Our customers run factories and warehouses on several floors, and their staff still walk boxes from the store to the line.
We want a catalogue product for them: an indoor delivery robot that carries boxes on a flat deck, uses the lift by itself and has a touchscreen.

1. Carry 150 kg, as two stacked 600 x 400 x 320 mm containers or as cartons. People load it by hand, so the deck is at most 400 mm high.
2. At most 900 mm long, 600 mm wide and 1,400 mm high over everything. It must turn round in a lift car 1,100 mm wide.
3. At most 80 kg empty.
4. At least 1 m/s on level floors with full load. It climbs 1 in 12 ramps and crosses 10 mm lift sills, forwards and backwards, from rest.
5. Run 8 hours on a charge and refill overnight (10 hours), at a dock by itself or from a hand-plugged charger.
6. Notice people and obstacles on all sides, and stop on touch. Fully loaded, stop within 1 m from full speed. Hold on the ramp when power fails. Emergency stops at the front and at standing height. It will be assessed to ISO 3691-4.
7. With the power off, one person can free it and push it. It takes a 200 N palm push just below the screen.
8. A 10 inch screen between 1.0 and 1.3 m above the floor. Lights visible at every corner. Lifts are called through their existing 433 MHz receivers.
9. Dry halls with card dust in the air.
10. Battery and drive wheels are changed on site with the body left on.
11. 500 a year. We have a general metalworking, machining and assembly shop, and regular suppliers for castings, forgings, plastics, rubber, extrusions, coatings, electronics and standard parts.

---

**1. Loads from a lift trip**
I allow 77 kg for the robot, so it weighs 227 kg or 2,230 N loaded. A 1 in 12 ramp asks 2,230 x 0.083 = 185 N. Rolling at 2% adds 45 N, which makes 230 N. The palm push acts about 1,055 mm above the floor.

**2. Turning inside the lift car**
Two driven wheels stand at mid-length, with a caster near each corner. The robot turns about its middle, and its bumper corner sweeps a radius of 440 mm, a circle of 880. A steered front wheel with a fixed rear axle 292 mm behind the middle would sweep √(617² + 195²) + 60 = 707 mm, a 1,415 circle, and loses.

**3. Keeping the driven tyres on the floor**
- On a rigid frame, with casters 292 mm ahead and behind, the foot of the ramp leaves the middle wheels 12 mm in the air.
- Separately sprung wheels, at a tyre grip of 0.4, need 230 / 0.4 = 575 N on the tyres to drive the full load up the ramp. The empty robot weighs 755 N, so its four casters would keep only 180 N between them, and 50 N against the head would lift two.
- I choose a rocker on each side. It carries the drive wheel 140 mm behind its pivot and the front caster 152 mm ahead. About a third of a centred load then reaches the tyres.

Rubber buffers end the swing at 4 degrees each way; the ramp's foot asks about 3.5. A spring damper on each rocker resists forward pitch with 50 N x 143 mm = 7.2 N m.

**4. Drive and brake in 95 mm**
Only 95 mm lies between the wheel's inner face and the chassis rib. The 36 mm arm and 20 mm brake leave under 40, too little for a gearmotor in line. The motor therefore sits in the 150 mm wheel, without a reducer.

- Torque: 230 N x 0.075 m / 2 = 8.6 N m a wheel, against 10 rated and 25 peak. At 153 rpm it runs 1.2 m/s.
- Bearings: two 6003, with the tread's middle between them.
- Axle: C45, 17 mm with a 9 mm bore. With all 150 kg near the deck's edge beside one pivot, the tyre on that side takes about (1,472 + 255) x 152 / 292 = 900 N, 53 mm from the arm's face. At the clamp's flat this gives at most 48 N m / 0.35 cm³ = 137 MPa, under half of C45's yield.
- Brake: spring applied, 12 N m a wheel, so 24 / 0.075 = 320 N against 185 N on the ramp. One pull handle at the rear opens both by Bowden cable.

**5. A clear slot for seeing all round**
Two 270 degree laser scanners, front and rear, look out through a slot between 228 and 275 mm. Only four 25 mm posts and the lid's raised middle cross it, and they stand in each scanner's blind quarter, which the other covers except for a small triangle beside each wheel. Scanners outside the body would add length and take knocks.

**6. Carrying the deck over the slot**
Two rails of S355 steel, 30 x 30 x 3, lie on the posts, with four cross tubes of 2 mm wall above them. If all 150 kg stands on the middle of the rear cross tube, each rail carries 736 N at 145 mm overhang. That is 107 N m over 1.45 cm³ at the drilled section, about 74 MPa. On the end of that tube the load puts 1,472 x 309 / 208 = 2,190 N on the nearer rail, which makes 317 N m or 219 MPa. A 2 mm wall has only 1.2 cm³ there and would see 265 MPa, more than mild steel's 235. The posts stand on the ribs' flanges, so the load bypasses the aluminium electronics plate.

The ribs are 176 mm apart inside and take a 170 mm wide battery. The chassis is welded from 2 to 4 mm mild steel.

**7. A mast that takes a palm**
The mast is a 54 x 124 mm aluminium extrusion with room for the cables. The foot of the 20 x 40 x 2 steel spine in the head sees 200 N x 226 mm = 45 N m over 1.4 cm³, about 33 MPa. The 8 mm steel mast foot works harder, because it twists between mast and rails: 200 N x 734 mm / 2 = 73 N m over 1.34 cm³, about 55 MPa in shear. Bosses in the front shell lead the push into the steel head plate. A 25 mm steel plate of 7 kg, welded on the deck rails 180 mm ahead of the axle, is there to keep the empty robot down; point 7 below gives its margin.

**8. Covers for 500 a year**
- Skirts, end panels and head shells need bosses, ribs or flanges, so they are injection moulded in PC-ABS with draft. Both skirts are the same part.
- The lid and deck cover are large and plain inside, so they are vacuum formed in 3 mm ABS and routed.

**9. Power, stops and cables**
The robot takes 124 W. A 25.6 V, 40 Ah pack would hold 1,024 Wh, and over 8 hours leave 4 W to spare, when three more depth sensors alone take 6. The 50 Ah pack holds 1,280 Wh, which is 10.3 hours. Its cells, at about 300 Wh a litre, fill 4.3 of the 6.8 litres in its case. At 8 A it refills in 6.3 hours. There are no fans to draw in card dust.

Stop buttons, bumpers, scanner fields and brake levers all act on one safety relay, which closes the brakes and removes drive torque. The motor cables arch to clips on the ribs so that the rockers can swing. Battery and rear panel plug themselves in. The mast's harness has a loop and one connector.

Bought: motors, encoders, bearings, brakes, dampers, casters, battery, driver, computer, radio, scanners, cameras, screen and switches.

**Making**
- Chassis sheet: laser cut, folded, welded, powder coated.
- Rails and cross tubes: sawn, welded, drilled.
- Ballast plate: flame cut, drilled, welded on the rails.
- Swing arms: milled. Hubs, axles and posts: turned, with milling where needed.
- Tyres: moulded onto the hub shells.
- Upper and deck plates: laser-cut aluminium.
- Windows and light guides: acrylic, cut or moulded.

**Assembly**
1. Weld and coat the chassis; fit harness, pivot blocks and pin.
2. Slide on the rockers, then fit wheels and casters.
3. Fit drive electronics, bumpers, front panel and dampers.
4. Add the upper plate with computer and scanners, then posts, skirts and lid.
5. Build deck, mast and head aside. Mate their plug, set them down on the posts and fasten them with four M8 screws.
6. Slide in the battery, bar it, close the rear panel.

For service, the battery comes out behind the rear panel and one bar. A wheel is unplugged and unclamped through a hatch underneath, then slides out through its arch.

**Check against the brief**
1. Load and deck: met. The flat area behind the mast is 667 x 462 mm, at 350 mm height. A small dense load is the weak spot: in a brake stop I estimate the body stays level with 150 kg up to 110 mm ahead of the axle. Further forward it pitches onto its buffers. To be tested. The rails bear all 150 kg on one rear corner, but the 100 kg caster under it would get about 190 kg: missed there, so the load must stand across both rails. Hand loading can't ensure that: stronger casters must be sized for that corner, and the rib's flange checked under its post, which then carries 3,100 N. Even then, 150 kg over the rear casters leaves the tyres only a third of the empty robot, 755 / 3 = 252 N, which at a grip of 0.4 holds 101 N of the ramp's 185. Load cells at the posts must therefore keep the robot from starting until the load stands nearer the middle.
2. Size: met, 793 x 511 x 1,261 mm over bumpers and buttons; turning circle 880 mm.
3. Mass: not shown yet. As drawn I estimate 77 kg with cables. That leaves only 3 for the stronger casters, load cells, safety edges, depth sensors and rated scanners that points 1 and 6 ask for. Their masses, and whatever point 7 adds to the ballast plate, must be added up, and anything over 80 taken out of the chassis; to be weighed.
4. Speed: met by calculation, 1.2 m/s. Ramp: torque is enough; tyre grip of about 0.4 is to be tested. Sill: forwards from rest needs grip of about 0.73, to be tested; at the ramp's 0.4 it fails. Backwards from rest is missed, because the tyres slip first and it needs a run-up. Casters to cure this would be over 200 mm across and don't fit, so I ask the buyer: is a run-up acceptable, forwards too if the grip falls short? Until the answer is in, the sill stays open.
5. Running time: 10.3 hours calculated, to be tested. Eight hours allow 1,280 Wh / 8 h = 160 W, so 36 to spare. Three more depth sensors at the front one's 2 W take 6 of these, and the rated scanners draw on the rest. That is for a new pack: worn to 80% it allows only 128 W, too little with the sensors, so an earlier replacement must be set. That a 50 Ah pack fits this case is to be checked with its supplier. Charging: 6.3 hours calculated, by contact strips or socket; to be tested with a dock and charger, which are not part of this design.
6. Sensing: at 250 mm height the scanners see all round except a triangle beside each wheel, 144 mm long and 72 deep; missed there. Lower objects behind or beside the robot are found only by touch. Depth sensors looking down both sides and the rear must cover both, at some cost in running time. Stop on touch: missed beside each wheel, where the bumper leaves about 200 mm open; its short travel suits creeping only. A safety edge on the skirt, round each wheel arch and down to the bumper's ends, must close that gap for feet too. The scanners, and the depth sensors for whatever lies lower, a person included, must slow the robot to a creep before contact. Stopping: on the level 320 N / 227 kg = 1.4 m/s², so 0.51 m plus reaction time if the tyres grip at about 0.4; to be tested. Down the ramp only 135 N is left, which from full speed would take 1.2 m plus reaction time. The controller must therefore keep the robot to 0.6 m/s on the ramps in its map, which takes 0.3 m plus reaction time; to be tested. Holding: the brakes are strong enough; tyre grip of about 0.3 is to be tested. Emergency stops: met, front panel and top of head. ISO 3691-4: to be assessed; the scanners chosen have no stated safety rating, so rated ones must replace them, and the slot must suit their size.
7. Hand release: one handle opens both brakes without power; the pull it needs is to be tested. Push: strong enough by calculation, 55 MPa in shear where S355 yields at about 200; to be tested. Empty with the brakes on, 200 N gives 211 N m. Without the ballast plate only 687 N x 0.292 = 201 would hold the robot down, and it could tip. The plate adds 66 x 0.472 = 31, which makes 232. With the rear casters turned forwards only 213 is left, 1% over on an estimated centre of mass, so this is not shown. The centre must be found by weighing, the plate enlarged or moved forward if it falls short, and the push tested. Release the brakes first. The plate takes about 4 mm from the 110 of point 1, and the heavier robot's gentler stop gives back as much. None of the changes this list asks for is in the model below yet, and every one holds up its release.
8. Screen: met, glass from 1,066 to 1,226 mm. Corner lights: met. Lift calls: a 433 MHz radio is fitted; its range and the match with the receivers are to be tested.
9. Dust: no fans; to be tested.
10. Service: met, with the robot raised to change a wheel.
11. Volume: the processes suit 500 a year; not costed.

design.py (build123d, millimetres) builds the pieces and their assembly, and ends with product, the parts list, where each made piece names the folder of its shop programs. Its other words: bodies: what moves as one, the first standing still; joins: how the copies of a body hold; joints: a tree, each at 0 in the pose drawn; stops: copies that meet at the end of a range; loops: pins that close a linkage; couples: gears, screws, belts and cables; rolls: how it runs on the floor; springs: their two ends; cables: drawn only; order: each copy with the way it comes from, and how far; show: about six seconds of the product at work; along: threaded on before the wire is fixed; carries: the load of its use; yearly: how many are made in a year; spec: the ratings, loads, sizes and flows of such a product; drives: what moves each axis; tools: tool points with their payload. Part 1 of 4:

FILE: design.py
"""Indoor delivery robot: a flat deck on two braked hub motors and four casters, with a screen mast at the front (+x)."""

import functools
import math

from build123d import *


# Body
LENGTH, WIDTH, CORNER = 760, 500, 55
SKIRT_LOW, SKIRT_HEM, SKIRT_TOP = 50, 75, 215  # tabs beside the wheel, lower edge, top
SKIRT_WALL, SKIRT_FLANGE = 3, 29
SKIRT_DRAFT, TAB_DRAFT, PANEL_DRAFT, HEAD_DRAFT, DECK_DRAFT = 1, 3, 1.5, 1.5, 3  # upright faces lean to leave their tools
ARCH_R, ARCH_TAB = 85, 99
SKIRT_RIB_X, SKIRT_RIB_Y, SKIRT_RIB_LONG, SKIRT_RIB_DEEP, SKIRT_RIB_T = (35, 100, 150, 200), 125.5, 55, (14, 3), (2, 1)  # gussets under the flange, along the side and at both ends; at root and tip
LIGHT_X, LIGHT_Y, LIGHT_SILL, LIGHT_H, LIGHT_T = 244, 158, 202.5, 12, 6
LIGHT_RIB_INSET, LIGHT_RIB_T, LIGHT_RIB_H, LIGHT_TAIL = 13, 2, 10.5, 24  # a rib holds each strip with its LEDs toward the guide
PANEL_HALF, PANEL_TOP, PANEL_DEEP = 122, 230, 20
PANEL_WALL, DECK_WALL, HEAD_WALL = 2.5, 3, 2.5
PANEL_MID = (SKIRT_HEM + PANEL_TOP) / 2
BUTTON_Z, POWER_Y, RESET_Y, STOP_Y, STOP_Z = 206, -100, -57, 96, 202
STOP_HOLE = 16.2  # both stop buttons stand clear of their covers, for a palm to strike and fingers to twist
POWER_D, RESET_D = 19, 16
FRONT_SLOT, FRONT_SLOT_Z = (64, 14), 137
BUMPER_T, BUMPER_H, BUMPER_END, BUMPER_GAP = 10, 24.5, 101, 2
LID_INSET, LID_LOW, LID_TOP, LID_WALL, LID_DRAFT, LID_EDGE = 4, SKIRT_TOP + 0.5, 228, 3, 5, 8
COVER_HOLE = 5.5  # for M4, so that the plastic can grow
HUMP_TOP, HUMP_X, HUMP_Y, HUMP_SLANT = 280, 276, 150, 310  # the lid's raised middle, inside the scanners' fans
DECK_LENGTH, DECK_LOW, DECK_TOP, DECK_EDGE = 752, 275, 350, 6
FIELD_END, FIELD_HALF, FIELD_R, FIELD_LEDGE, FIELD_DRAFT = 359, 233, 38, 22, 25  # the loading plate reaches to the cover's rim
DECK_PLATE_T, MAT_T, FIELD_GAP = 4, 3, 2
DECK_UNDER = DECK_TOP - MAT_T - DECK_PLATE_T

# Mast and head
MAST_X, MAST_DEEP, MAST_WIDE, MAST_R, MAST_WALL, MAST_LENGTH = 339, 54, 124, 8, 2.5, 500
MAST_LOW = 321
MAST_TOP = MAST_LOW + MAST_LENGTH
PORT_PITCH, PORT_CORE, PORT_DEPTH = (32, 102), 5, 20  # screw ports M6
POD, POD_Z, POD_PROUD, POD_WALL = (54, 42), 395, 12, 2.5
POD_BEZEL, POD_BEZEL_PROUD, POD_BEZEL_DRAFT = (84, 66), 11, 3  # the raised white frame round the dark window
MAST_WINDOW = (POD[0] - 2, POD[1] - 2, 5)
HEIGHT, HEAD_X, HEAD_TILT = 1240, 295, 20
HEAD = Plane((HEAD_X, 0, HEIGHT), (math.sin(math.radians(HEAD_TILT)), 0, -math.cos(math.radians(HEAD_TILT))), (math.cos(math.radians(HEAD_TILT)), 0, math.sin(math.radians(HEAD_TILT))))  # x down the screen, z out of it
HEAD_CORNER, HEAD_EDGE, BEZEL_DEEP, HEAD_SEAM, NECK_SEAM = 11, 8, 10, 0.2, 0.6
NECK_ROWS = [(188, 142, -45, 0), (205, 139.5, -46.5, 0), (230, 129, -52, 0), (265, 106, -64.5, -4.5), (295, 87, -77.5, -16), (325, 74.5, -91.5, -31), (355, 67, -107, -46.5), (382, 63.5, -120, -61.5), (410, 62.3, -131.1, -73.6), (440, 62.3, -142, -84.5)]  # down, half width, back, front
GLASS, GLASS_AT, GLASS_T, LCD, ACTIVE_AREA = (171, 256), 100, 2, (154, 234, 7), (146, 226)
LENS_AT, LENS_D = 252, 9
NECK_SLOT, NECK_SLOT_AT, NECK_SLOT_Z, NECK_SLOPE = (12, 98), 310, -23.5, 26.5
HEAD_BOSSES = [(u, s * 128) for u in (45, 165) for s in (-1, 1)]
CHIN_PROPS = [(197, s * 28) for s in (-1, 1)]  # they lead a push below the screen into the head plate
NECK_BOSSES = [(372, s * 38) for s in (-1, 1)]
HEAD_PLATE_Z, HEAD_PLATE_T, NECK_BOSS_Z = -16, 3, -72
HEAD_STOP_Z = -22
SPEAKER_AT, SPEAKER_PITCH, SPEAKER_SLOTS = (110, -75), 7, (26, 36, 40, 36, 26)
WINDOW_T, PANE_ROOM, ROOT = 2, 1.2, 0.7  # panes, and the inside corners of the mouldings

# Cartons: length, width, height, then the middle
LOWER_CARTON, LOWER_CARTON_AT = (530, 420, 355), (-32, 0)
UPPER_CARTON, UPPER_CARTON_AT = (410, 460, 315), (-22, -10)

# Drive wheel: a hub motor; z runs outward from its inner face
WHEEL_D, WHEEL_Y = 150, 186
AXLE_Z = WHEEL_D / 2
HUB_D, HUB_W, HUB_CAP_D, HUB_DISH_D, HUB_DISH = 132, 60, 28, 112, 1.5
HUB_BORE, HUB_STEP_D, HUB_FLOOR, HUB_BOSS_D = 116, 110, 54, 42
HUB_SCREW_R, HUB_SCREW_COUNT, HUB_TAP = 62, 6, 11
COVER_T, COVER_SPIGOT, COVER_BOSS = 4, 6, 20
BEARING_BORE, BEARING_D, BEARING_W = 17, 35, 10  # 6003
INNER_BEARING, OUTER_BEARING, WAVE_GAP = 9, 42, 0.8
TIGHT_SEAT_D, SLIP_SEAT_D = BEARING_D - 0.02, BEARING_BORE - 0.02  # both turning outer rings are pressed in; the outboard inner ring floats
SEAL_D, SEAL_W = 30, 7
STATOR_D, STACK, STACK_AT, STATOR_WEB, MAGNET_GAP = 104, 36, 12, 25, 0.5
STATOR_BORE, AXLE_COLLAR_D, AXLE_COLLAR_AT, AXLE_BORE = 22, 26, 32, 9
STATOR_SEAT_D = STATOR_BORE + 0.04  # pressed into the stator's H7
AXLE_TAIL, AXLE_FLAT, KEY, KEY_AT, LEAD_SLOT = -58, 6, (4, 10), 26.5, (7, 14)
LEAD_D, LEAD_AT, LEAD_LOW, LEAD_BEND, LEAD_WAY = 6, 29.5, 1.3, 18, 7.5  # the motor's cable in the axle, and its way through the stator's web
STACK_BORE, BORE_END = 64, 34
PLUG_D, PLUG_L, PLUG_SPIGOT, PLUG_THREAD, BOOT_AT, BOOT_L = 16, 14, 8, 9, -76, 20  # the motor's plug in the axle's tail, and its angled socket
BRAKE_D, BRAKE_T, BRAKE_PITCH, BRAKE_TAP = 100, 20, 88, 12
LEVER, LEVER_Z, LEVER_PULL, LEVER_SWING, LEVER_POST = (10, 85, 6), 2, 80, 10, 35  # the brake's hand release: its lever, the radius that the wire pulls at, and the post for the wire's sheath
BRAKE_BOX, BRAKE_BOX_X = (16, 56, 12), -28  # holds the coil's terminals and the lever's switch
SQUARE, SQUARE_T, SQUARE_R, SQUARE_SCREW_R, SQUARE_SINK = 48, 8, 4, 25, 9  # the hub that turns the brake's disc, ISO 10642 M4

# Suspension: on each side a rocker carries the drive wheel and the front caster, so that about a third of any load presses on the tyres.
# A preloaded spring damper on each rocker holds the body level: at rest with 150 kg up to 195 ahead of the axle, in a brake stop up to 110 ahead.
ARM_Y, ARM_W, ARM_BACK, ARM_NOSE, ARM_CHIN = 146, 36, 100, 194, 84
PIVOT_X, PIVOT_Z, PIVOT_D, PIVOT_BOSS, PIVOT_PLAY = 140, 64, 20, 20, 0.3
BUSH_D, BUSH_L, BUSH_FLANGE_D, BUSH_FLANGE, SHIM_T = 23, 15, 30, 1.5, 1
BUFFER_X, BUFFER_D, BUFFER_H, BUFFER_STUD, SWING = (-54, 214), 30, 15, 20, 4  # droop stop and bump stop; the foot and the crest of a 5 degree ramp ask 3.6 degrees
CLAMP, CLAMP_PITCH, CLAMP_GAP, CLAMP_TAP = (54, 22, 8), 36, 0.5, 15
BLOCK, BLOCK_W, BLOCK_PITCH, BLOCK_TAP = 45, 30, (32, 18), 16
BLOCK_Y = ARM_Y - ARM_W / 2 - BUSH_FLANGE - PIVOT_PLAY - BLOCK_W / 2
BEAM_T, BEAM_SCREW_X, BEAM_PITCH, BEAM_TAP, BEAM_TAB = 12, 156, (52, 22), 21, 22
DAMPER_X, DAMPER_Y, DAMPER_LENGTH, DAMPER_SLOPE = 305, 110, 105, 36  # its eye on the beam; it works 143 from the pivot
DAMPER_IN, DAMPER_OUT = 15, 20  # its stroke each way: 10 until a buffer lands, the rest while the rubber gives
DAMPER_D, DAMPER_END, DAMPER_ROD, EYE_D, EYE_W = 17, 66, (5, 32), 16, 9.8
SPRING_D, SPRING_WIRE, SPRING_AT, SPRING_FITTED, SPRING_FREE, SPRING_RATE = 24, 2, 15, 70, 95, 2  # N/mm: 50 N as fitted, 30 on the bump stop and 70 on the droop stop
SHOULDER_D, SHOULDER_L, SHOULDER_THREAD, SHOULDER_NECK, SHOULDER_HEAD = 8, 10, 11, (4.6, 2.6), (13, 5.5)  # ISO 7379
DAMPER_BOSS_D, DAMPER_ACCESS = 16, 16  # on the rib, and the hole in it for the lower eye's screw

# Chassis
FLOOR_Z, FLOOR_T, FLOOR_HALF, FLOOR_END = 36, 4, 240, 370
FLOOR_TOP = FLOOR_Z + FLOOR_T
SWEEP_R, WHEEL_ROOM, ACCESS_HOLE, HATCH = 50, 5, 13, (76, 82)  # the plate clears casters, wheels, the tool for the posts, and a hand under each axle
WING_WINDOW, WING_WINDOW_AT, KEEL_WINDOW, KEEL_WINDOW_X = (100, 96, 15), (-142, 154), (130, 100, 15), (-245, -95)  # to save weight
RIB_Y, RIB_T, RIB_TOP, RIB_FLANGE, RIB_END = 88, 3, 209, 130, 339
RIB_WINDOWS = [((88, 80, 8), RIB_END, 217), ((150, 80, 15), 0, 97), ((60, 80, 15), 160, 140), ((64, 40, 15), 260, 146), ((80, 44, 15), 264, 82)]  # size, x each way, z: behind the buttons, then for cables and to save weight
CASTER_X, CASTER_Y, CASTER_H, CASTER_D, CASTER_TRAIL, CASTER_PITCH, CASTER_ROOM = 292, 166.5, 115, 90, 25, (61.5, 51.5), 5  # the treads swing that far clear of the chassis
BRACKET_T, BRACKET_WEB, BRACKET_OUT, BRACKET_LIP, WELD_LEDGE = 4, 203, 206, 177, 3
GUSSET_OUT, LUG_LOW, LUG_OUT, LUG_HOLE = 176, 106, 124, 4
SERVICE_Y, SERVICE_OUT, SERVICE_FOOT, REAR_BAR_Z, REAR_LUGS = 106, 126, 8, 88, ((108, 107), (70, 214))  # the plates behind the rear panel, and where bar and panel are screwed on them
WELD_NUT_HOLE, RIB_NUT_HOLE = 10.5, 6.4  # DIN 929 M8, self-clinching M5
CLIP_X, CLIP_Z, CLIP_REACH, CLIP_T = 100, 135, 11, 1.2  # the P-clips of the motor cables
HARNESS_X, HARNESS_Z, HARNESS_D, HARNESS_REACH, HARNESS_WAY_X = (-240, -100), 175, 16, 16, 50  # it lies in P-clips outside the right rib, and goes in through a grommet
UPPER_T, UPPER_HALF = 3, 242
UPPER_TOP = RIB_TOP + UPPER_T
UPPER_WINDOW, UPPER_WINDOW_PITCH = (126, 66, 15), (148, 364)
CABLE_WINDOW, CABLE_WINDOW_X, CABLE_WINDOW_PITCH = (120, 28, 8), 130, 142
UPPER_SCREWS = [(x, s * 116) for x in (280, 0, -280) for s in (1, -1)]
POST_X, POST_Y, POST_D, POST_TAP = 170, 104, 25, 20
CARRIER_INSET, CARRIER_T, CARRIER_TAB, CARRIER_REACH = 4.5, 4, 70, 32
FINGER_X, FINGER_Y, FINGER_W, FINGER_TOP = (113, 205, 300), 138, 24, SKIRT_HEM + 10  # they stand 1 behind the skirt's hem, and back it
CARRIER_TOP = SKIRT_HEM - BUMPER_GAP
CARRIER_SCREWS = [(165, 225), (165, -225), (355, 50), (355, -50)]
BUMPER_LEAD_X, BUMPER_LEAD_Z = 115, 61
SKIRT_SCREWS = [(170, 230), (-170, 230), (360, 140), (-360, 140)]
LID_SCREWS = [(x, s * y) for s in (1, -1) for x, y in SKIRT_SCREWS]
LIP_Y, PANEL_BOSS_Z = 108, (118, 165)  # where panels and cross bars are screwed on
PANEL_BOSSES = [(s * LIP_Y, z - PANEL_MID) for s in (1, -1) for z in PANEL_BOSS_Z]
REAR_BOSSES = [(s * y, z - PANEL_MID) for s in (1, -1) for y, z in REAR_LUGS]
PANEL_REACH, PANEL_BOSS, BOSS_D = LENGTH / 2 - RIB_END, 11, 8.4
BAR, BAR_T = (236, 20), 3

# Deck frame
TUBE, TUBE_WALL, RAIL_WALL, RAIL_REAR, RAIL_FRONT, CROSS_HALF = 30, 2, 3, -330, 364, 205
BALLAST, BALLAST_X = (150, 232, 25), 180  # on the rails, between two cross tubes
CROSS_X = (-315, -117, 81, 279)
RAIL_LOW = DECK_UNDER - 2 * TUBE
DECK_SCREW_Y, DECK_SINK = 165, 11.2  # ISO 10642 M5
TUBE_NUT_HOLE, TUBE_NUT_HEAD = 7, 7.9  # blind rivet nut M5
DECK_SCREWS = [(x, s * DECK_SCREW_Y) for x in CROSS_X for s in (1, -1)]
RACK_NUTS = [(x, s * DECK_SCREW_Y) for x in (-215, 160) for s in (1, -1)]
COVER_STUDS = [(sx * x, sy * y) for x, y in ((105, 222), (315, 222), (348, 110)) for sx in (1, -1) for sy in (1, -1)]
SERVICE_HOLE, POSTS = 16, [(sx * POST_X, sy * POST_Y) for sx in (1, -1) for sy in (1, -1)]  # over the four screws that free deck, mast and head as one
MAT_HOLES = [(13, DECK_SCREWS), (18, RACK_NUTS), (SERVICE_HOLE + 6, POSTS)]
FOOT_T, FOOT_BOLT_X, FOOT_SLOT, FOOT_SLOT_X = 8, (312, 352), (48, 18), 326
CAP_T, SPINE, SPINE_WALL, SPINE_TOP, LEG_LOW = 8, (20, 40), 2, 1020, 915
LEG_HALF, STOP_NOTCH, SPEAKER_WINDOW, SCREEN_WINDOW, SCREEN_WINDOW_Y = 42, (15, 15), (100, 80, 15), (22, 60, 6), 60  # in the head plate
HORN_TIP, HORN_OUT = 3.3, 33  # two horns back the shell beside the stop button, against a slap of the palm
NECK_CAMERA_Z, FACE_CAMERA_Z, CAMERA_PITCH, FRONT_CAMERA_PITCH, FOOT_CAMERA_PITCH = 939, 1002, 60, 50, 28

# Electrics
BATTERY, BATTERY_Z, BAY_HALF, BAY_T, BAY_APRON = (335, 170, 120), 80, 68, 2, 35
BAY_PAD, BAY_GAP = 6, 4  # foam, squeezed by a third, holds the battery against its bar
BAY_STOP, BAY_WINDOW, BAY_WINDOW_PITCH, BAY_PADS, BAY_PAD_Y = (120, 36), (70, 80, 15), 95, (30, 20), 43
DRAWER, DRAWER_NOSE, DRAWER_IN, DRAWER_FLOAT, DRAWER_PITCH = (24, 46, 25), (16, 22), 10, 1.5, 36  # the blind-mate sockets for battery and rear panel, and the plugs' noses, which float
PANEL_PLUG, PANEL_PLUG_PITCH, PANEL_PLUG_Z, BATTERY_PLUG_Z = (20, 26), 38, 143, 100
FUSE_BLOCK, FUSE_BLOCK_PITCH, FUSE_BLOCK_Z, FUSE_PITCH = (17, 27, 26), 40, 190, 8  # the fuses face the rear panel
FUSE, FUSE_BLADES = (10.9, 3.8, 8.8), (2.8, 0.8, 7.5)  # mini blade fuse, ISO 8820-3 type F
SCANNER_X, SCANNER_W, SCANNER_PITCH = 322, 60, 46
RISER_X, RISER_D, COUPLER_X = 232, 35, 130  # the mast's cables leave the lid by the front hole, warm air by the rear one
SWITCH_AT, CHARGE_AT, BATTERY_HANDLE_Z = (0, 150), (-50, 168), 182  # y and z of main switch and charge socket
SWITCH_WELL_D, SWITCH_WELL = 42, 7  # the switch's handle lies behind the panel's face
RELEASE_AT, RELEASE_D, RELEASE_BODY, RELEASE_STROKE, RELEASE_GRIP = (103, 165), 16, 70, 15, (9, 40)  # the handle that opens both brakes, on the left service plate
RELEASE_POCKET, RELEASE_POCKET_Y, RELEASE_SLOT, BOWDEN_D = (46, 56, 27), 89, (11, 44), 5  # it lies in a pocket of the rear panel, which draws off over it
DOCK_Z, DOCK_WINDOW, DOCK_STRIP, DOCK_PITCH, DOCK_BOSS = 106, (112, 38), (100, 12, 3), 18, 6
DOCK_SCREWS = [(s * 64, DOCK_Z - PANEL_MID) for s in (1, -1)]
POWER_BOARD, POWER_BOARD_X = (86, 150), 70
CONTROL_BOARD, CONTROL_BOARD_X = (100, 90), 15
BOARD_T, BOARD_EDGE, BOARD_CORNER, BOARD_HOLE = 1.6, 5, 3, 3.2
VOLTS = 25.6
DRIVER_AT, DRIVER_PITCH = (208, 0), (140, 70)  # it lies across the robot
CONTACTOR_AT, CONTACTOR_PITCH = (310, -42), (54, 0)
CONVERTER_AT, CONVERTER_PITCH = (310, 30), (54, 0)
COMPUTER_AT, COMPUTER_PITCH = (-165, 0), (100, 75)
RELAY_AT, RELAY_PITCH = (170, -32), (60, 0)
RADIO_AT, RADIO_PITCH = (160, 32), (40, 0)
DISPLAY_BOARD_AT, DISPLAY_BOARD_PITCH = (115, 30), (56, 76)

LOW = (Align.CENTER, Align.CENTER, Align.MIN)
HIGH = (Align.CENTER, Align.CENTER, Align.MAX)
SIDES = (1, -1)  # left, right


def tan(degrees):
    return math.tan(math.radians(degrees))


def drafted(length, width, radius, z0, z1, draft, at=(0, 0), edge=0):
    """A rounded block that narrows by its draft from z0 to z1, where its edge may be rounded."""
    with BuildPart(mode=Mode.PRIVATE) as block:
        with BuildSketch(Plane((*at, z0), (1, 0, 0), (0, 0, 1 if z1 > z0 else -1))) as outline:
            RectangleRounded(length, width, radius)
        extrude(outline.sketch, abs(z1 - z0), taper=draft)
        if edge:
            fillet(block.faces().sort_by(Axis.Z)[-1 if z1 > z0 else 0].edges(), edge)
    return block.part


def peg(at, d, z0, z1, draft=0.5):
    """A round boss or core pin, d across at z0, that narrows by its draft toward z1."""
    return Solid.make_cone(d / 2, d / 2 - abs(z1 - z0) * tan(draft), abs(z1 - z0), Plane((*at, z0), z_dir=(0, 0, 1 if z1 > z0 else -1)))


def boss(at, d, floor, top, draft=0.5):
    """A peg that hangs under a wall, with a rounded root."""
    with BuildPart(mode=Mode.PRIVATE) as post:
        add(peg(at, d, floor, top, draft))
        add(Solid.make_cylinder(d / 2 + 2 * ROOT, 1, Plane((*at, floor))))
        fillet(post.edges().filter_by_position(Axis.Z, floor, floor).sort_by(SortBy.LENGTH)[0], ROOT)
    return post.part


def well(at, d, floor, draft):
    """A pocket from the face down, with a rounded floor."""
    pin = peg(at, d, 0, floor, draft)
    return fillet(pin.edges().sort_by(Axis.Z)[0], ROOT)


def insert_hole(at, mouth, floor):
    """The core pin for a heat-set insert M3 x 6: straight where the insert sits, drafted beyond."""
    tip = peg(at, 4, mouth + 6, floor, 2)
    return Solid.make_cylinder(2, 6, Plane((*at, mouth))) + fillet(tip.edges().sort_by(Axis.Z)[-1], 0.4)


def outline_band(inset, thickness):
    """A band round the body's outline, that far inside it."""
    with BuildSketch(mode=Mode.PRIVATE) as band:
        RectangleRounded(LENGTH - 2 * inset, WIDTH - 2 * inset, CORNER - inset)
        RectangleRounded(LENGTH - 2 * (inset + thickness), WIDTH - 2 * (inset + thickness), CORNER - inset - thickness, mode=Mode.SUBTRACT)
    return band.sketch


# ---------------------------------------------------------------- covers of the base

def light_rib(side):
    length, width, radius, top = LENGTH - 2 * LIGHT_RIB_INSET, WIDTH - 2 * LIGHT_RIB_INSET, CORNER - LIGHT_RIB_INSET, LIGHT_SILL + LIGHT_RIB_H
    with BuildPart(mode=Mode.PRIVATE) as rib:
        add(drafted(length, width, radius, LIGHT_SILL, top, 0.5))
        add(drafted(length - 2 * LIGHT_RIB_T, width - 2 * LIGHT_RIB_T, radius - LIGHT_RIB_T, top, LIGHT_SILL, SKIRT_DRAFT), mode=Mode.SUBTRACT)
        add(drafted(200, 200, 2, LIGHT_SILL, top, TAB_DRAFT, (side * (LIGHT_X + LIGHT_TAIL + 100), LIGHT_Y + 108)), mode=Mode.INTERSECT)
    return rib.part


def skirt_body(wall):
    """The skirt all round as a solid, stepped down at the corners for the lights; with a wall, the room inside it."""
    with BuildPart(mode=Mode.PRIVATE) as body:
        add(drafted(LENGTH - 2 * wall, WIDTH - 2 * wall, CORNER - wall, SKIRT_LOW, SKIRT_TOP - wall, SKIRT_DRAFT))
        for s in SIDES:
            add(drafted(200, 200, 2 + wall, SKIRT_TOP, LIGHT_SILL - wall, TAB_DRAFT, (s * (LIGHT_X + 99.3 - wall), LIGHT_Y + 99.3 - wall), ROOT + wall), mode=Mode.SUBTRACT)
        if wall:
            fillet(body.faces().filter_by(Plane.XY).sort_by(Axis.Z)[1:].edges(), ROOT)
        else:
            add([light_rib(s) for s in SIDES])
    return body.part


def under_skirt():
    """The wheel arch, and the room for the bumpers on each side of its tabs."""
    flare = (SKIRT_HEM - SKIRT_LOW) * tan(TAB_DRAFT)
    flank = Vector(ARCH_R, 0).rotate(Axis.Z, TAB_DRAFT) + (0, SKIRT_HEM)
    foot = (ARCH_R / math.cos(math.radians(TAB_DRAFT)) + flare, SKIRT_LOW)
    with BuildPart(mode=Mode.PRIVATE) as room:
        with BuildSketch(Plane.XZ):
            with BuildLine():
                ThreePointArc(flank, (0, SKIRT_HEM + ARCH_R), (-flank.X, flank.Y))
                Polyline(flank, foot, (-foot[0], foot[1]), (-flank.X, flank.Y))
            make_face()
            for s in SIDES:
                Polygon(*[(s * x, z) for x, z in ((ARCH_TAB - flare, SKIRT_LOW), (LENGTH, SKIRT_LOW), (LENGTH, SKIRT_HEM), (ARCH_TAB, SKIRT_HEM))][::s], align=None)
        extrude(amount=-WIDTH)
    return room.part


SKIRT_INSIDE = SKIRT_WALL + (SKIRT_TOP - SKIRT_WALL - SKIRT_LOW) * tan(SKIRT_DRAFT)  # the wall's inset under the flange
SKIRT_RIBS = [Pos(s * x, WIDTH / 2) for s in SIDES for x in SKIRT_RIB_X] + [Pos(s * LENGTH / 2, SKIRT_RIB_Y) * Rot(0, 0, -90 * s) for s in SIDES]  # on the outline, y outward


def skirt_rib():
    with BuildPart(mode=Mode.PRIVATE) as rib:
        for drop, deep, thick in zip((0, SKIRT_RIB_LONG), SKIRT_RIB_DEEP, SKIRT_RIB_T):
            with BuildSketch(Plane.XY.offset(SKIRT_TOP - SKIRT_WALL - drop)):
                with Locations((0, SKIRT_WALL / 2 - SKIRT_INSIDE)):
                    Rectangle(thick, deep + SKIRT_WALL / 2, align=(Align.CENTER, Align.MAX))
        loft()
    return rib.part


def make_skirt():
    with BuildPart() as skirt:
        add(skirt_body(0))
        add(skirt_body(SKIRT_WALL), mode=Mode.SUBTRACT)
        add(drafted(LENGTH - 2 * SKIRT_FLANGE, WIDTH - 2 * SKIRT_FLANGE, CORNER - SKIRT_FLANGE, LIGHT_SILL - 10, SKIRT_TOP, 2), mode=Mode.SUBTRACT)
        split(bisect_by=Plane.ZX.offset(PANEL_HALF))
        add(under_skirt(), mode=Mode.SUBTRACT)
        with Locations(*SKIRT_RIBS):
            add(skirt_rib())
        with Locations(*[(x, y, SKIRT_TOP) for x, y in SKIRT_SCREWS]):
            Hole(2.5, SKIRT_WALL)
    return skirt.part


def corner_strip(inset, thickness, height, short):
    with BuildPart() as strip:
        with BuildSketch():
            add(outline_band(inset, thickness))
            with Locations((LIGHT_X + short, LIGHT_Y + short)):
                Rectangle(LENGTH, WIDTH, align=Align.MIN, mode=Mode.INTERSECT)
        extrude(amount=height / 2, both=True)
    return strip.part


LIGHT_INSET, STRIP_T = 2.7, 2  # flush with the leaning skirt


def make_light_guide():
    return corner_strip(LIGHT_INSET, LIGHT_T, LIGHT_H, 0.5)


def make_light_strip():
    return corner_strip(LIGHT_RIB_INSET - STRIP_T, STRIP_T, 8, 8)


def panel_body(wall):
    """Front and rear panel lie face up: x across the robot, y up from their middle, z = 0 on the face."""
    return drafted(2 * (PANEL_HALF - 0.3 - wall), PANEL_TOP - SKIRT_HEM - 2 * wall, 7 - wall, -PANEL_DEEP, -wall, PANEL_DRAFT, edge=3.5 - wall)


def front_panel_features():
    """What stands inside the front panel, the holes in its bosses, and what is sunk into its face."""
    inside = [boss(at, BOSS_D, -PANEL_WALL, -PANEL_BOSS) for at in PANEL_BOSSES]
    pins = [insert_hole(at, -PANEL_BOSS, -PANEL_WALL) for at in PANEL_BOSSES]
    outside = [peg((STOP_Y, STOP_Z - PANEL_MID), STOP_HOLE + 0.2, 0, -PANEL_WALL, 2),
               peg((POWER_Y, BUTTON_Z - PANEL_MID), POWER_D + 0.4, 0, -PANEL_WALL, 2), peg((RESET_Y, BUTTON_Z - PANEL_MID), RESET_D + 0.4, 0, -PANEL_WALL, 2),
               drafted(*FRONT_SLOT, 3, 0, -PANEL_WALL, 3, (0, FRONT_SLOT_Z - PANEL_MID))]
    return inside, pins, outside


def on_rear(y, z):
    """A place on the robot's rear, in the rear panel's own x and y."""
    return (-y, z - PANEL_MID)


PLUG_BOSSES = [on_rear(-SERVICE_Y, PANEL_PLUG_Z + s * PANEL_PLUG_PITCH / 2) for s in SIDES]


def release_pocket(wall):
    """The pocket for the release handle; with a wall, what stands round it inside the panel."""
    wide, high, deep = RELEASE_POCKET
    return drafted(wide + 2 * wall, high + 2 * wall, 4 + wall, 0, -deep - wall, 2, on_rear(RELEASE_POCKET_Y, RELEASE_AT[1]), ROOT + wall)


def rear_panel_features():
    switch, floor = on_rear(*SWITCH_AT), -RELEASE_POCKET[2]
    inside = [*[boss(at, 15, -PANEL_WALL, -PANEL_REACH, 1) for at in REAR_BOSSES], *[boss(at, 7, -PANEL_WALL, -PANEL_WALL - DOCK_BOSS) for at in DOCK_SCREWS], *[boss(at, BOSS_D, -PANEL_WALL, -PANEL_BOSS) for at in PLUG_BOSSES],
              boss(switch, SWITCH_WELL_D + 2 * PANEL_WALL, -PANEL_WALL, -SWITCH_WELL - PANEL_WALL, 3), release_pocket(PANEL_WALL)]
    pins = [insert_hole(at, -PANEL_WALL - DOCK_BOSS, -2) for at in DOCK_SCREWS] + [insert_hole(at, -PANEL_BOSS, -PANEL_WALL) for at in PLUG_BOSSES]
    outside = [*[well(at, 10.6, PANEL_WALL - PANEL_REACH, 1) for at in REAR_BOSSES], *[peg(at, 5.2, PANEL_WALL - PANEL_REACH, -PANEL_REACH, 2) for at in REAR_BOSSES],
               well(switch, SWITCH_WELL_D, -SWITCH_WELL, 3), peg(switch, 22.5, -SWITCH_WELL, -SWITCH_WELL - PANEL_WALL, 2), peg(on_rear(*CHARGE_AT), 20.4, 0, -PANEL_WALL, 2),
               release_pocket(0), drafted(*RELEASE_SLOT, 2, floor, floor - PANEL_WALL, 2, on_rear(*RELEASE_AT)), drafted(*DOCK_WINDOW, 4, 0, -PANEL_WALL, 3, (0, DOCK_Z - PANEL_MID))]
    return inside, pins, outside


def panel(inside, pins, outside):
    with BuildPart() as tray:
        add(panel_body(0))
        add(panel_body(PANEL_WALL), mode=Mode.SUBTRACT)
        add(inside)
        add(pins + outside, mode=Mode.SUBTRACT)
    return tray.part


def make_front_panel():
    return panel(*front_panel_features())


def make_rear_panel():
    return panel(*rear_panel_features())


def pane(slot):
    with BuildPart() as window:
        with BuildSketch():
            RectangleRounded(slot[0] + 10, slot[1] + 10, 4)
        extrude(amount=WINDOW_T)
    return window.part


def make_front_window():
    return pane(FRONT_SLOT)


def make_neck_window():
    return pane(NECK_SLOT)


def make_bumper():
    with BuildPart() as edge:
        with BuildSketch():
            add(outline_band(CARRIER_INSET - BUMPER_T, BUMPER_T))
            with Locations((BUMPER_END, 0)):
                Rectangle(LENGTH, LENGTH, align=(Align.MIN, Align.CENTER), mode=Mode.INTERSECT)
        extrude(amount=BUMPER_H)
        fillet([e for z in (0, -1) for e in edge.edges().group_by(Axis.Z)[z] if not e.length < BUMPER_T + 1 and (abs(e.center().Y) > WIDTH / 2 or e.center().X > LENGTH / 2 or e.geom_type == GeomType.CIRCLE and e.radius > CORNER)], 6)
    return edge.part


def lid_body(wall):
    """The base lid as a solid; with a wall, the room under it."""
    slant = HUMP_SLANT - wall * math.sqrt(2)
    x, y = HUMP_X - wall, HUMP_Y - wall
    with BuildPart(mode=Mode.PRIVATE) as body:
        with BuildSketch(Plane.XY.offset(LID_TOP - wall)) as hump:
            Polygon((x, slant - x), (slant - y, y), (y - slant, y), (-x, slant - x), (-x, x - slant), (y - slant, -y), (slant - y, -y), (x, x - slant), align=None)
            fillet(hump.vertices(), 30 - wall)
        extrude(amount=HUMP_TOP - LID_TOP, taper=LID_DRAFT)
        fillet(body.faces().sort_by(Axis.Z)[-1].edges(), LID_EDGE - wall)
        inset = LID_INSET + wall
        add(drafted(LENGTH - 2 * inset, WIDTH - 2 * inset, CORNER - inset, LID_LOW, LID_TOP - wall, LID_DRAFT, edge=LID_EDGE - wall))
        fillet(body.faces().filter_by(Plane.XY).sort_by(Axis.Z)[1].inner_wires()[0].edges(), 3 + wall)
    return body.part


def lid_openings():
    """What is routed out of the lid's low rim, and out of its raised middle."""
    with BuildSketch(mode=Mode.PRIVATE) as low:
        with GridLocations(2 * (LENGTH / 2 - PANEL_DEEP - 1 + 20), 0, 2, 1):  # room for the panels
            RectangleRounded(40, 2 * PANEL_HALF + 4, 4)
        with GridLocations(2 * SCANNER_X, 0, 2, 1):
            RectangleRounded(SCANNER_W + 3, SCANNER_W + 3, 7)
    with BuildSketch(mode=Mode.PRIVATE) as high:
        with GridLocations(2 * POST_X, 2 * POST_Y, 2, 2):
            Circle(POST_D / 2 + 1)
        with GridLocations(2 * RISER_X, 0, 2, 1):
            Circle(RISER_D / 2)
    return low.sketch, high.sketch


def make_base_lid():
    with BuildPart() as lid:
        add(lid_body(0))
        add(lid_body(LID_WALL), mode=Mode.SUBTRACT)
        for openings in lid_openings():
            extrude(openings, HUMP_TOP, dir=(0, 0, 1), mode=Mode.SUBTRACT)
        with Locations(*[(x, y, LID_TOP) for x, y in LID_SCREWS]):
            Hole(COVER_HOLE / 2)
    return lid.part


# ---------------------------------------------------------------- deck

MAST_BACK = MAST_X - MAST_DEEP / 2
LOAD_X = (MAST_BACK - FIELD_END) / 2


def field(inset):
    """The loading field's outline, that far inside its recess."""
    with BuildSketch(mode=Mode.PRIVATE) as outline:
        RectangleRounded(2 * (FIELD_END - inset), 2 * (FIELD_HALF - inset), FIELD_R - inset)
    return outline.sketch


def deck_outline():
    """Of plate and mat: the field, notched for the mast."""
    with BuildSketch(mode=Mode.PRIVATE) as outline:
        add(field(FIELD_GAP))
        with Locations((MAST_BACK - FIELD_GAP, 0)):
            RectangleRounded(2 * MAST_DEEP, MAST_WIDE + 2 * FIELD_GAP, MAST_R + FIELD_GAP, align=(Align.MIN, Align.CENTER), mode=Mode.SUBTRACT)
        fillet(outline.vertices().group_by(Axis.X)[-1].filter_by_position(Axis.Y, -MAST_WIDE, MAST_WIDE), FIELD_GAP)
    return outline.sketch


def deck_body(wall):
    """The deck cover as a solid; with a wall, the room under it."""
    with BuildPart(mode=Mode.PRIVATE) as body:
        add(drafted(DECK_LENGTH - 2 * wall, WIDTH - 2 * wall, CORNER - wall, DECK_LOW, DECK_TOP - wall, DECK_DRAFT, edge=DECK_EDGE - wall))
        out = (DECK_TOP - DECK_UNDER) * tan(FIELD_DRAFT) + wall * tan(45 - FIELD_DRAFT / 2)
        add(drafted(2 * (FIELD_END + out), 2 * (FIELD_HALF + out), FIELD_R + out, DECK_TOP - wall, DECK_UNDER - wall, FIELD_DRAFT, edge=2 + wall), mode=Mode.SUBTRACT)
        fillet(body.faces().sort_by(Axis.Z)[-1].inner_wires()[0].edges(), 5 - wall)
    return body.part


def deck_opening():
    with BuildSketch(mode=Mode.PRIVATE) as opening:
        add(field(FIELD_LEDGE))
        with Locations((MAST_X, 0)):
            RectangleRounded(MAST_DEEP + 2, MAST_WIDE + 2, MAST_R + 1)
        fillet(opening.vertices().filter_by_position(Axis.X, MAST_X - 5, MAST_X + 5).filter_by_position(Axis.Y, -MAST_WIDE, MAST_WIDE), 6)
    return opening.sketch


def make_deck_cover():
    with BuildPart() as cover:
        add(deck_body(0))
        add(deck_body(DECK_WALL), mode=Mode.SUBTRACT)
        extrude(deck_opening(), DECK_TOP, dir=(0, 0, 1), mode=Mode.SUBTRACT)
        with Locations(*[(x, y, DECK_UNDER) for x, y in COVER_STUDS]):
            Hole(COVER_HOLE / 2)
    return cover.part


def make_deck_plate():
    with BuildPart() as plate:
        with BuildSketch():
            add(deck_outline())
            with Locations(*COVER_STUDS):
                Circle(2, mode=Mode.SUBTRACT)
            with Locations(*RACK_NUTS):
                Circle(5.5, mode=Mode.SUBTRACT)
            with Locations(*POSTS):
                Circle(SERVICE_HOLE / 2, mode=Mode.SUBTRACT)
        extrude(amount=DECK_PLATE_T)
        with Locations(*[(x, y, DECK_PLATE_T) for x, y in DECK_SCREWS]):
            CounterSinkHole(2.75, DECK_SINK / 2, counter_sink_angle=90)
    return plate.part


def make_deck_mat():
    with BuildPart() as mat:
        with BuildSketch():
            add(deck_outline())
            for d, holes in MAT_HOLES:
                with Locations(*holes):
                    Circle(d / 2, mode=Mode.SUBTRACT)
        extrude(amount=MAT_T)
    return mat.part


def carton(length, width, height):
    with BuildPart() as box:
        Box(length, width, height, align=LOW)
        with Locations((0, 0, 5)):
            Box(length - 10, width - 10, height - 10, align=LOW, mode=Mode.SUBTRACT)
        with Locations((0, 0, height)):  # where the flaps meet
            Box(length, 2, 2, align=HIGH, mode=Mode.SUBTRACT)
    return box.part


def make_lower_carton():
    return carton(*LOWER_CARTON)


def make_upper_carton():
    return carton(*UPPER_CARTON)


# ---------------------------------------------------------------- mast and head

def mast_section():
    with BuildSketch(mode=Mode.PRIVATE) as section:
        RectangleRounded(MAST_DEEP, MAST_WIDE, MAST_R)
        RectangleRounded(MAST_DEEP - 2 * MAST_WALL, MAST_WIDE - 2 * MAST_WALL, MAST_R - MAST_WALL, mode=Mode.SUBTRACT)
        for sx in SIDES:
            for sy in SIDES:
                with Locations(Location((sx * PORT_PITCH[0] / 2, sy * PORT_PITCH[1] / 2), math.degrees(math.atan2(sy, sx)))):
                    Rectangle(11, MAST_WALL + 0.5, align=(Align.MIN, Align.CENTER))
                    Circle(PORT_CORE / 2 + 3)
                    Circle(PORT_CORE / 2, mode=Mode.SUBTRACT)
        fillet(max(section.face().inner_wires(), key=lambda wire: wire.length).vertices().filter_by(lambda v: max(abs(v.X) - MAST_DEEP / 2, abs(v.Y) - MAST_WIDE / 2) < -MAST_WALL - 0.01), 1)
    return section.sketch


def make_mast():
    with BuildPart() as mast:
        extrude(mast_section(), MAST_LENGTH)
        with Locations(Plane.XY.offset(MAST_LENGTH), Plane.XY.reverse()):
            with GridLocations(*PORT_PITCH, 2, 2):
                Cylinder(3, PORT_DEPTH, align=HIGH, mode=Mode.SUBTRACT)
        with BuildSketch(Plane.YZ.offset(MAST_DEEP / 2)):
            with Locations((0, POD_Z - MAST_LOW)):
                RectangleRounded(*MAST_WINDOW)
        extrude(amount=-MAST_WALL, mode=Mode.SUBTRACT)
    return mast.part


def pod_body():
    return drafted(*POD, 6, 0, POD_PROUD, 2, edge=3)


def make_camera_pod_window():
    with BuildPart() as pod:
        add(pod_body())
        add(drafted(POD[0] - 2.4, POD[1] - 2.4, 4.8, 0, -MAST_WALL, 1))  # spigot in the mast's wall
        add(drafted(POD[0] - 2 * POD_WALL, POD[1] - 2 * POD_WALL, 6 - POD_WALL, -MAST_WALL, POD_PROUD - POD_WALL, 2, edge=1), mode=Mode.SUBTRACT)
    return pod.part


def pod_bezel_body(wall):
    return drafted(POD_BEZEL[0] - 2 * wall, POD_BEZEL[1] - 2 * wall, 9 - wall, 0, POD_BEZEL_PROUD - wall, POD_BEZEL_DRAFT, edge=4 - wall)


def pod_opening():
    return drafted(*POD, 6, POD_BEZEL_PROUD, POD_BEZEL_PROUD - POD_WALL, 2)


def make_camera_pod_bezel():
    with BuildPart() as bezel:
        add(pod_bezel_body(0))
        add([pod_bezel_body(POD_WALL), pod_opening()], mode=Mode.SUBTRACT)
    return bezel.part


def neck_rows(count=22):
    """NECK_ROWS at even steps, on smooth curves that leave the head straight."""
    rates = [[(v - u) / (b[0] - a[0]) for u, v in zip(a, b)] for a, b in zip(NECK_ROWS, NECK_ROWS[1:])]
    slopes = [[1, 0, 0, 0], *([2 * p * q / (p + q) if p * q > 0 else 0 for p, q in zip(a, b)] for a, b in zip(rates, rates[1:])), rates[-1]]
    rows = []
    for i in range(count):
        x = NECK_ROWS[0][0] + i * (NECK_ROWS[-1][0] - NECK_ROWS[0][0]) / (count - 1)
        k = max(j for j in range(len(rates)) if NECK_ROWS[j][0] <= x)
        h = NECK_ROWS[k + 1][0] - NECK_ROWS[k][0]
        t = (x - NECK_ROWS[k][0]) / h
        rows.append([(1 + 2 * t) * (1 - t) ** 2 * a + t * (1 - t) ** 2 * h * p + t * t * (3 - 2 * t) * b + t * t * (t - 1) * h * q for a, b, p, q in zip(NECK_ROWS[k], NECK_ROWS[k + 1], slopes[k], slopes[k + 1])])
    return rows


def neck_section(x, half, rim, face, radius):
    """Half of a section across the neck: drafted sides from the rim to the face, with round corners."""
    way, lean = math.copysign(1, face - rim), math.radians(HEAD_DRAFT)
    centre = half - (abs(face - rim) - radius) * math.tan(lean) - radius / math.cos(lean)
    arc = [(centre + radius * math.cos(a), face - way * radius * (1 - math.sin(a))) for a in (lean, math.pi / 4, math.pi / 2)]
    left, right = ([Vector(x, s * y, z) for y, z in [(half, rim), *arc]] for s in SIDES)
    return Wire([Edge.make_line(*left[:2]), Edge.make_three_point_arc(*left[1:]), Edge.make_line(left[3], right[3]),
                 Edge.make_three_point_arc(*right[:0:-1]), Edge.make_line(right[1], right[0]), Edge.make_line(right[0], left[0])])


def head_rim(side):
    """Where the front (1) or rear (-1) shell ends, below the screen's face."""
    return -BEZEL_DEEP + side * HEAD_SEAM / 2


def below_head():
    """All that lies under the mast's top, in the head's frame."""
    return Solid.make_box(600, 600, 300, Plane((MAST_X - 300, -300, MAST_TOP + NECK_SEAM - 300))).moved(HEAD.location.inverse())


@functools.cache
def head_body(side, wall):
    """The front (1) or rear (-1) half of head and neck as a solid; with a wall, the room in it, which reaches 1 past the rim."""
    rows, sections = neck_rows(), []
    for k, (x, half, back, front) in enumerate(rows):
        a, b = rows[max(k - 1, 0)], rows[min(k + 1, len(rows) - 1)]
        thick = [wall * math.hypot(1, (b[i] - a[i]) / (b[0] - a[0]) * bool(k)) for i in range(4)]
        face = front - thick[3] if side > 0 else back + thick[2]
        sections.append(neck_section(x, half - thick[1], front + head_rim(side) - side * bool(wall), face, HEAD_EDGE - wall))
    x, half, back, front = NECK_ROWS[0]
    with BuildPart(mode=Mode.PRIVATE) as body:
        add(drafted(2 * (x - wall), 2 * (half - wall), HEAD_CORNER - wall, head_rim(side) - side * bool(wall), (front if side > 0 else back) - side * wall, HEAD_DRAFT, (x, 0), HEAD_EDGE - wall))
        split(bisect_by=Plane.YZ.offset(x), keep=Keep.BOTTOM)
        add(Solid.make_loft(sections))
    return body.part


NECK_PANE = Plane((NECK_SLOT_AT, 0, NECK_SLOT_Z), (1, 0, -tan(NECK_SLOPE)), (tan(NECK_SLOPE), 0, 1)).offset(-HEAD_WALL - 0.4)  # the flat behind the neck's slot


def head_front_features():
    """What stands inside the front shell, the holes in its bosses, and what is sunk into its face."""
    ledge = -GLASS_T - HEAD_WALL
    pad = drafted(NECK_SLOT[0] + 16, NECK_SLOT[1] + 16, 6, 1.8, 0, 35).moved(NECK_PANE.location)
    inside = [drafted(GLASS[0] + 5, GLASS[1] + 5, 6, -1, ledge, 3, (GLASS_AT, 0)), pad,
              *[peg(at, BOSS_D, -2.2, HEAD_PLATE_Z) for at in HEAD_BOSSES + CHIN_PROPS], *[peg(at, BOSS_D, -53, NECK_BOSS_Z) & head_body(1, 1).fuse(peg(at, 12, -60, -80)) for at in NECK_BOSSES]]
    pins = [insert_hole(at, HEAD_PLATE_Z, -HEAD_WALL - 1.5) for at in HEAD_BOSSES + CHIN_PROPS] + [insert_hole(at, NECK_BOSS_Z, NECK_BOSS_Z + 13) for at in NECK_BOSSES]
    outside = [drafted(GLASS[0] + 2 * PANE_ROOM, GLASS[1] + 2 * PANE_ROOM, 4 + PANE_ROOM, 1, -GLASS_T, 3, (GLASS_AT, 0)), drafted(LCD[0] + 2, LCD[1] + 2, 2, 0, ledge - 1, 3, (GLASS_AT, 0)),
               peg((LENS_AT, 0), LENS_D + 0.4, 1, -8, 3), drafted(NECK_SLOT[0] + 1, NECK_SLOT[1] + 1, 4, NECK_SLOT_Z + 6, NECK_SLOT_Z - 10, 3, (NECK_SLOT_AT, 0))]
    return inside, pins, outside


def head_rear_features():
    back, seat = NECK_ROWS[0][2], HEAD_PLATE_Z - HEAD_PLATE_T
    wells = [(at, back + 1.5, seat) for at in HEAD_BOSSES] + [(at, -120, NECK_BOSS_Z) for at in NECK_BOSSES]
    inside = [peg(at, 11.4, z0, z1) & head_body(-1, 1) for at, z0, z1 in wells]
    outside = [*[peg(at, 7.4, z0 - 3, z1 - HEAD_WALL) for at, z0, z1 in wells], *[peg(at, 3.6, z1 - HEAD_WALL, z1, 2) for at, z0, z1 in wells],
               *[drafted(3, long, 1.4, back - 1, back + HEAD_WALL, 3, (SPEAKER_AT[0] + SPEAKER_PITCH * k, SPEAKER_AT[1])) for k, long in enumerate(SPEAKER_SLOTS, -2)]]
    return inside, [], outside


HEAD_STOP = Plane(((head_rim(-1) - HEAD_STOP_Z) * tan(HEAD_DRAFT), 0, HEAD_STOP_Z), (0, 1, 0), (-1, 0, -tan(HEAD_DRAFT)))  # on the rear shell's top


def head_shell(side, inside, pins, outside):
    with BuildPart() as shell:
        add(head_body(side, 0))
        add(head_body(side, HEAD_WALL), mode=Mode.SUBTRACT)
        add(inside)
        add([*pins, *outside, below_head()], mode=Mode.SUBTRACT)
        if side < 0:
            with Locations(HEAD_STOP):
                Hole(STOP_HOLE / 2, 2 * HEAD_WALL)
    return shell.part


def make_head_front_shell():
    return head_shell(1, *head_front_features())


def make_head_rear_shell():
    return head_shell(-1, *head_rear_features())


# ---------------------------------------------------------------- sheet metal and tubes

def folded(points, thickness):
    """The section of a sheet bent at a radius of one thickness: the points lie on one face, the metal to their left."""
    spots = [Vector(*p) for p in points]
    ways = [(b - a).normalized() for a, b in zip(spots, spots[1:])]
    lefts = [Vector(-w.Y, w.X) for w in ways]
    others = [p + (a + b) * (thickness / (1 + a.dot(b))) for p, a, b in zip(spots, [lefts[0], *lefts], [*lefts, lefts[-1]])]
    with BuildSketch(mode=Mode.PRIVATE) as section:
        Polygon(*spots, *others[::-1], align=None)
        for near, far, a, b in zip(spots[1:], others[1:], ways, ways[1:]):
            outer, inner = (near, far) if a.cross(b).Z > 0 else (far, near)
            fillet(section.vertices().sort_by_distance(inner)[0], thickness)
            fillet(section.vertices().sort_by_distance(outer)[0], 2 * thickness)
    return section.sketch


def corners(x, y):
    return [(sx * x, sy * y) for sx in SIDES for sy in SIDES]


def pattern(centre, pitch):
    """Four holes about a centre, or two if one pitch is 0."""
    return sorted({(centre[0] + x, centre[1] + y) for x, y in corners(pitch[0] / 2, pitch[1] / 2)})


def board_holes(size, x=0):
    return pattern((x, 0), (size[0] - 2 * BOARD_EDGE, size[1] - 2 * BOARD_EDGE))


BLOCK_SCREWS = [at for s in SIDES for at in pattern((PIVOT_X, s * BLOCK_Y), BLOCK_PITCH)]
UNIT_SCREWS = pattern(DRIVER_AT, DRIVER_PITCH[::-1]) + pattern(CONTACTOR_AT, CONTACTOR_PITCH) + pattern(CONVERTER_AT, CONVERTER_PITCH)
CARRIER_HOLES = [(s * x, s * y) for s in SIDES for x, y in CARRIER_SCREWS]
COMPUTER_SCREWS = pattern(COMPUTER_AT, COMPUTER_PITCH) + pattern(RELAY_AT, RELAY_PITCH) + pattern(RADIO_AT, RADIO_PITCH)
SCANNER_SCREWS = [at for s in SIDES for at in pattern((s * SCANNER_X, 0), (SCANNER_PITCH, SCANNER_PITCH))]
DAMPER_WAY = Vector(1, 0, 0).rotate(Axis.Y, DAMPER_SLOPE)  # from the rib down to the beam
DAMPER_FOOT = Vector(DAMPER_X, 0, CASTER_H + BEAM_T / 2)
DAMPER_TOP = DAMPER_FOOT - DAMPER_WAY * DAMPER_LENGTH
HARNESS_SCREWS = [(s * x, HARNESS_Z + HARNESS_REACH) for s in SIDES for x in HARNESS_X]
DRAWER_WINDOW = [size + 2 * DRAWER_FLOAT for size in DRAWER_NOSE]

def make_bottom_plate():
    with BuildPart() as plate:
        with BuildSketch() as outline:
            Rectangle(2 * (BRACKET_WEB + BRACKET_T + WELD_LEDGE), 2 * FLOOR_HALF)
            Rectangle(2 * FLOOR_END, 2 * (RIB_Y + RIB_T + WELD_LEDGE))
            fillet([v for v in outline.vertices() if abs(v.X) < FLOOR_END - 1 and abs(v.Y) < FLOOR_HALF - 1], SWEEP_R)
            with GridLocations(0, 2 * (WHEEL_Y - WHEEL_ROOM + HUB_W), 1, 2):
                RectangleRounded(WHEEL_D + 2 * WHEEL_ROOM, 2 * HUB_W, 10, mode=Mode.SUBTRACT)
            fillet([v for v in outline.vertices() if abs(v.X) > FLOOR_END - 1 or abs(v.Y) > FLOOR_HALF - 1], 6)
            with GridLocations(0, 2 * WHEEL_Y, 1, 2):  # a wheel is unplugged and unclamped from below, and slides out through its arch
                RectangleRounded(HATCH[0], 2 * HATCH[1], 6, mode=Mode.SUBTRACT)
                RectangleRounded(BRAKE_D + WHEEL_ROOM, 2 * (BRAKE_T + WHEEL_ROOM + 1), 6, mode=Mode.SUBTRACT)
            with Locations(*[(WING_WINDOW_AT[0], s * WING_WINDOW_AT[1]) for s in SIDES]):
                RectangleRounded(*WING_WINDOW, mode=Mode.SUBTRACT)
            with Locations(*[(x, 0) for x in KEEL_WINDOW_X]):
                RectangleRounded(*KEEL_WINDOW, mode=Mode.SUBTRACT)
            with GridLocations(2 * CASTER_X, 2 * CASTER_Y, 2, 2):
                Circle(CASTER_TRAIL + CASTER_D / 2 + CASTER_ROOM, mode=Mode.SUBTRACT)
            with Locations(*POSTS):
                Circle(ACCESS_HOLE / 2, mode=Mode.SUBTRACT)
            for d, holes in ((7, BLOCK_SCREWS), (4, UNIT_SCREWS + CARRIER_HOLES), (3, board_holes(POWER_BOARD, POWER_BOARD_X))):
                with Locations(*holes):
                    Circle(d / 2, mode=Mode.SUBTRACT)
        extrude(amount=FLOOR_T)
    return plate.part


def make_side_rib():
    with BuildPart() as rib:
        with BuildSketch(Plane.YZ):
            add(folded([(RIB_FLANGE, RIB_TOP), (RIB_Y, RIB_TOP), (RIB_Y, FLOOR_TOP)], RIB_T))
        extrude(amount=RIB_END, both=True)
        with BuildSketch(Plane.XZ):
            for size, x, z in RIB_WINDOWS:
                with Locations(*pattern((0, z), (2 * x, 0))):
                    RectangleRounded(*size)
            for d, x, z in ((4.5, CLIP_X, CLIP_Z + CLIP_REACH), (PIVOT_D + 4, PIVOT_X, PIVOT_Z), (RISER_D, HARNESS_WAY_X, HARNESS_Z), (DAMPER_ACCESS, DAMPER_FOOT.X, DAMPER_FOOT.Z),
                            (6.6, DAMPER_TOP.X, DAMPER_TOP.Z)):  # the last takes the jig's pin for the damper's boss
                with Locations(*pattern((0, z), (2 * x, 0))):
                    Circle(d / 2)
            with Locations(*HARNESS_SCREWS):
                Circle(2.5)
        extrude(amount=-WIDTH, mode=Mode.SUBTRACT)
        for d, holes in ((9, POSTS), (RIB_NUT_HOLE, UPPER_SCREWS)):
            with Locations(*[(x, y, RIB_TOP) for x, y in holes if y > 0]):
                Hole(d / 2, RIB_T)
    return rib.part


DAMPER_BOSS = DAMPER_Y - SHOULDER_L / 2 - RIB_Y - RIB_T


def make_damper_boss():
    with BuildPart() as stub:
        Cylinder(DAMPER_BOSS_D / 2, DAMPER_BOSS, align=LOW)
        Hole(3)
    return stub.part


def make_left_caster_bracket():
    inner, web, shelf = RIB_Y + RIB_T, BRACKET_WEB + BRACKET_T, CASTER_H + BRACKET_T
    with BuildPart() as bracket:
        with BuildSketch(Plane.XZ.offset(-inner)):
            add(folded([(BRACKET_T - RIB_END, CASTER_H), (-web, CASTER_H), (-web, FLOOR_TOP)], BRACKET_T))
        extrude(amount=inner - BRACKET_OUT)
        with Locations(*[(x, y, shelf) for x, y in pattern((-CASTER_X, CASTER_Y), CASTER_PITCH)]):
            Hole(WELD_NUT_HOLE / 2, BRACKET_T)
    return bracket.part


def make_right_caster_bracket():
    return mirror(make_left_caster_bracket(), Plane.XZ)


def service_plate():
    """Closes the caster bracket's end, and carries the battery's bar and the rear panel; its foot leads the caster's moment into the battery floor's apron. It lies flat, with x outward across the robot and y up."""
    inner, low, ledge = RIB_Y + RIB_T, REAR_BAR_Z - BAR[1] / 2, CASTER_H - BRACKET_T
    ear, under, top = REAR_LUGS[1][0] - 9, BATTERY_Z + BATTERY[2] + 4, REAR_LUGS[1][1] + 8
    with BuildSketch(mode=Mode.PRIVATE) as outline:
        Polygon((inner, FLOOR_TOP), (inner + SERVICE_FOOT, FLOOR_TOP), (LIP_Y + 12, low + 12), (LIP_Y + 32, ledge), (BRACKET_OUT, ledge), (BRACKET_OUT, ledge + 16), (SERVICE_OUT, BRACKET_LIP), (SERVICE_OUT, top), (ear, top), (ear, under), (inner, under), align=None)
        fillet(outline.vertices(), 3)
        with Locations(*REAR_LUGS, (LIP_Y, REAR_BAR_Z)):
            Circle(2, mode=Mode.SUBTRACT)
    return outline.sketch


def make_left_service_plate():
    with BuildPart() as plate:
        with BuildSketch():
            add(service_plate())
            with Locations(RELEASE_AT):
                Circle(RELEASE_D / 2 + 0.25, mode=Mode.SUBTRACT)
        extrude(amount=BRACKET_T / 2, both=True)
    return plate.part


FUSE_BLOCK_SCREWS = pattern((SERVICE_Y, FUSE_BLOCK_Z), (0, FUSE_BLOCK_PITCH))


def make_right_service_plate():
    with BuildPart() as plate:
        with BuildSketch():
            add(service_plate())
            with Locations((SERVICE_Y, PANEL_PLUG_Z)):
                RectangleRounded(*DRAWER_WINDOW, 2, mode=Mode.SUBTRACT)
                with GridLocations(0, DRAWER_PITCH, 1, 2):
                    Circle(2.25, mode=Mode.SUBTRACT)
            with Locations((SERVICE_Y, FUSE_BLOCK_Z)):
                RectangleRounded(FUSE_BLOCK[0] + 1, FUSE_BLOCK[1] + 1, 2, mode=Mode.SUBTRACT)
            with Locations(*FUSE_BLOCK_SCREWS):
                Circle(2, mode=Mode.SUBTRACT)
        extrude(amount=BRACKET_T / 2, both=True)
    return plate.part


GUSSET_TOP = PIVOT_Z + Vector(BUFFER_X[1] + BUFFER_D / 2 - PIVOT_X, 0, CASTER_H - BUFFER_H - PIVOT_Z).rotate(Axis.Y, SWING).Z


def make_floor_gusset():
    """An angle that backs the bottom plate; the bump stop lands on its flange."""
    with BuildPart() as gusset:
        with BuildSketch(Plane.XZ):
            add(folded([(BUFFER_X[1] + BUFFER_D / 2 + 3, GUSSET_TOP), (BRACKET_WEB, GUSSET_TOP), (BRACKET_WEB, FLOOR_TOP)], BRACKET_T))
        extrude(amount=(GUSSET_OUT - RIB_Y - RIB_T) / 2, both=True)
    return gusset.part


def make_panel_lug():
    """Carries the front panel and the camera's bar. It lies flat, with x across the robot and y up."""
    with BuildPart() as lug:
        with BuildSketch() as outline:
            with Locations((RIB_Y + RIB_T, LUG_LOW)):
                Rectangle(LUG_OUT - RIB_Y - RIB_T, BRACKET_LIP - LUG_LOW, align=Align.MIN)
            fillet(outline.vertices().group_by(Axis.X)[-1], 6)
            with Locations(*[(LIP_Y, z) for z in PANEL_BOSS_Z]):
                Circle(LUG_HOLE / 2, mode=Mode.SUBTRACT)
            with Locations((LIP_Y, FRONT_SLOT_Z)):
                Circle(2, mode=Mode.SUBTRACT)
        extrude(amount=BRACKET_T / 2, both=True)
    return lug.part


BATTERY_X = BATTERY[0] / 2 - RIB_END
BAY_END = BATTERY[0] - RIB_END + BAY_GAP
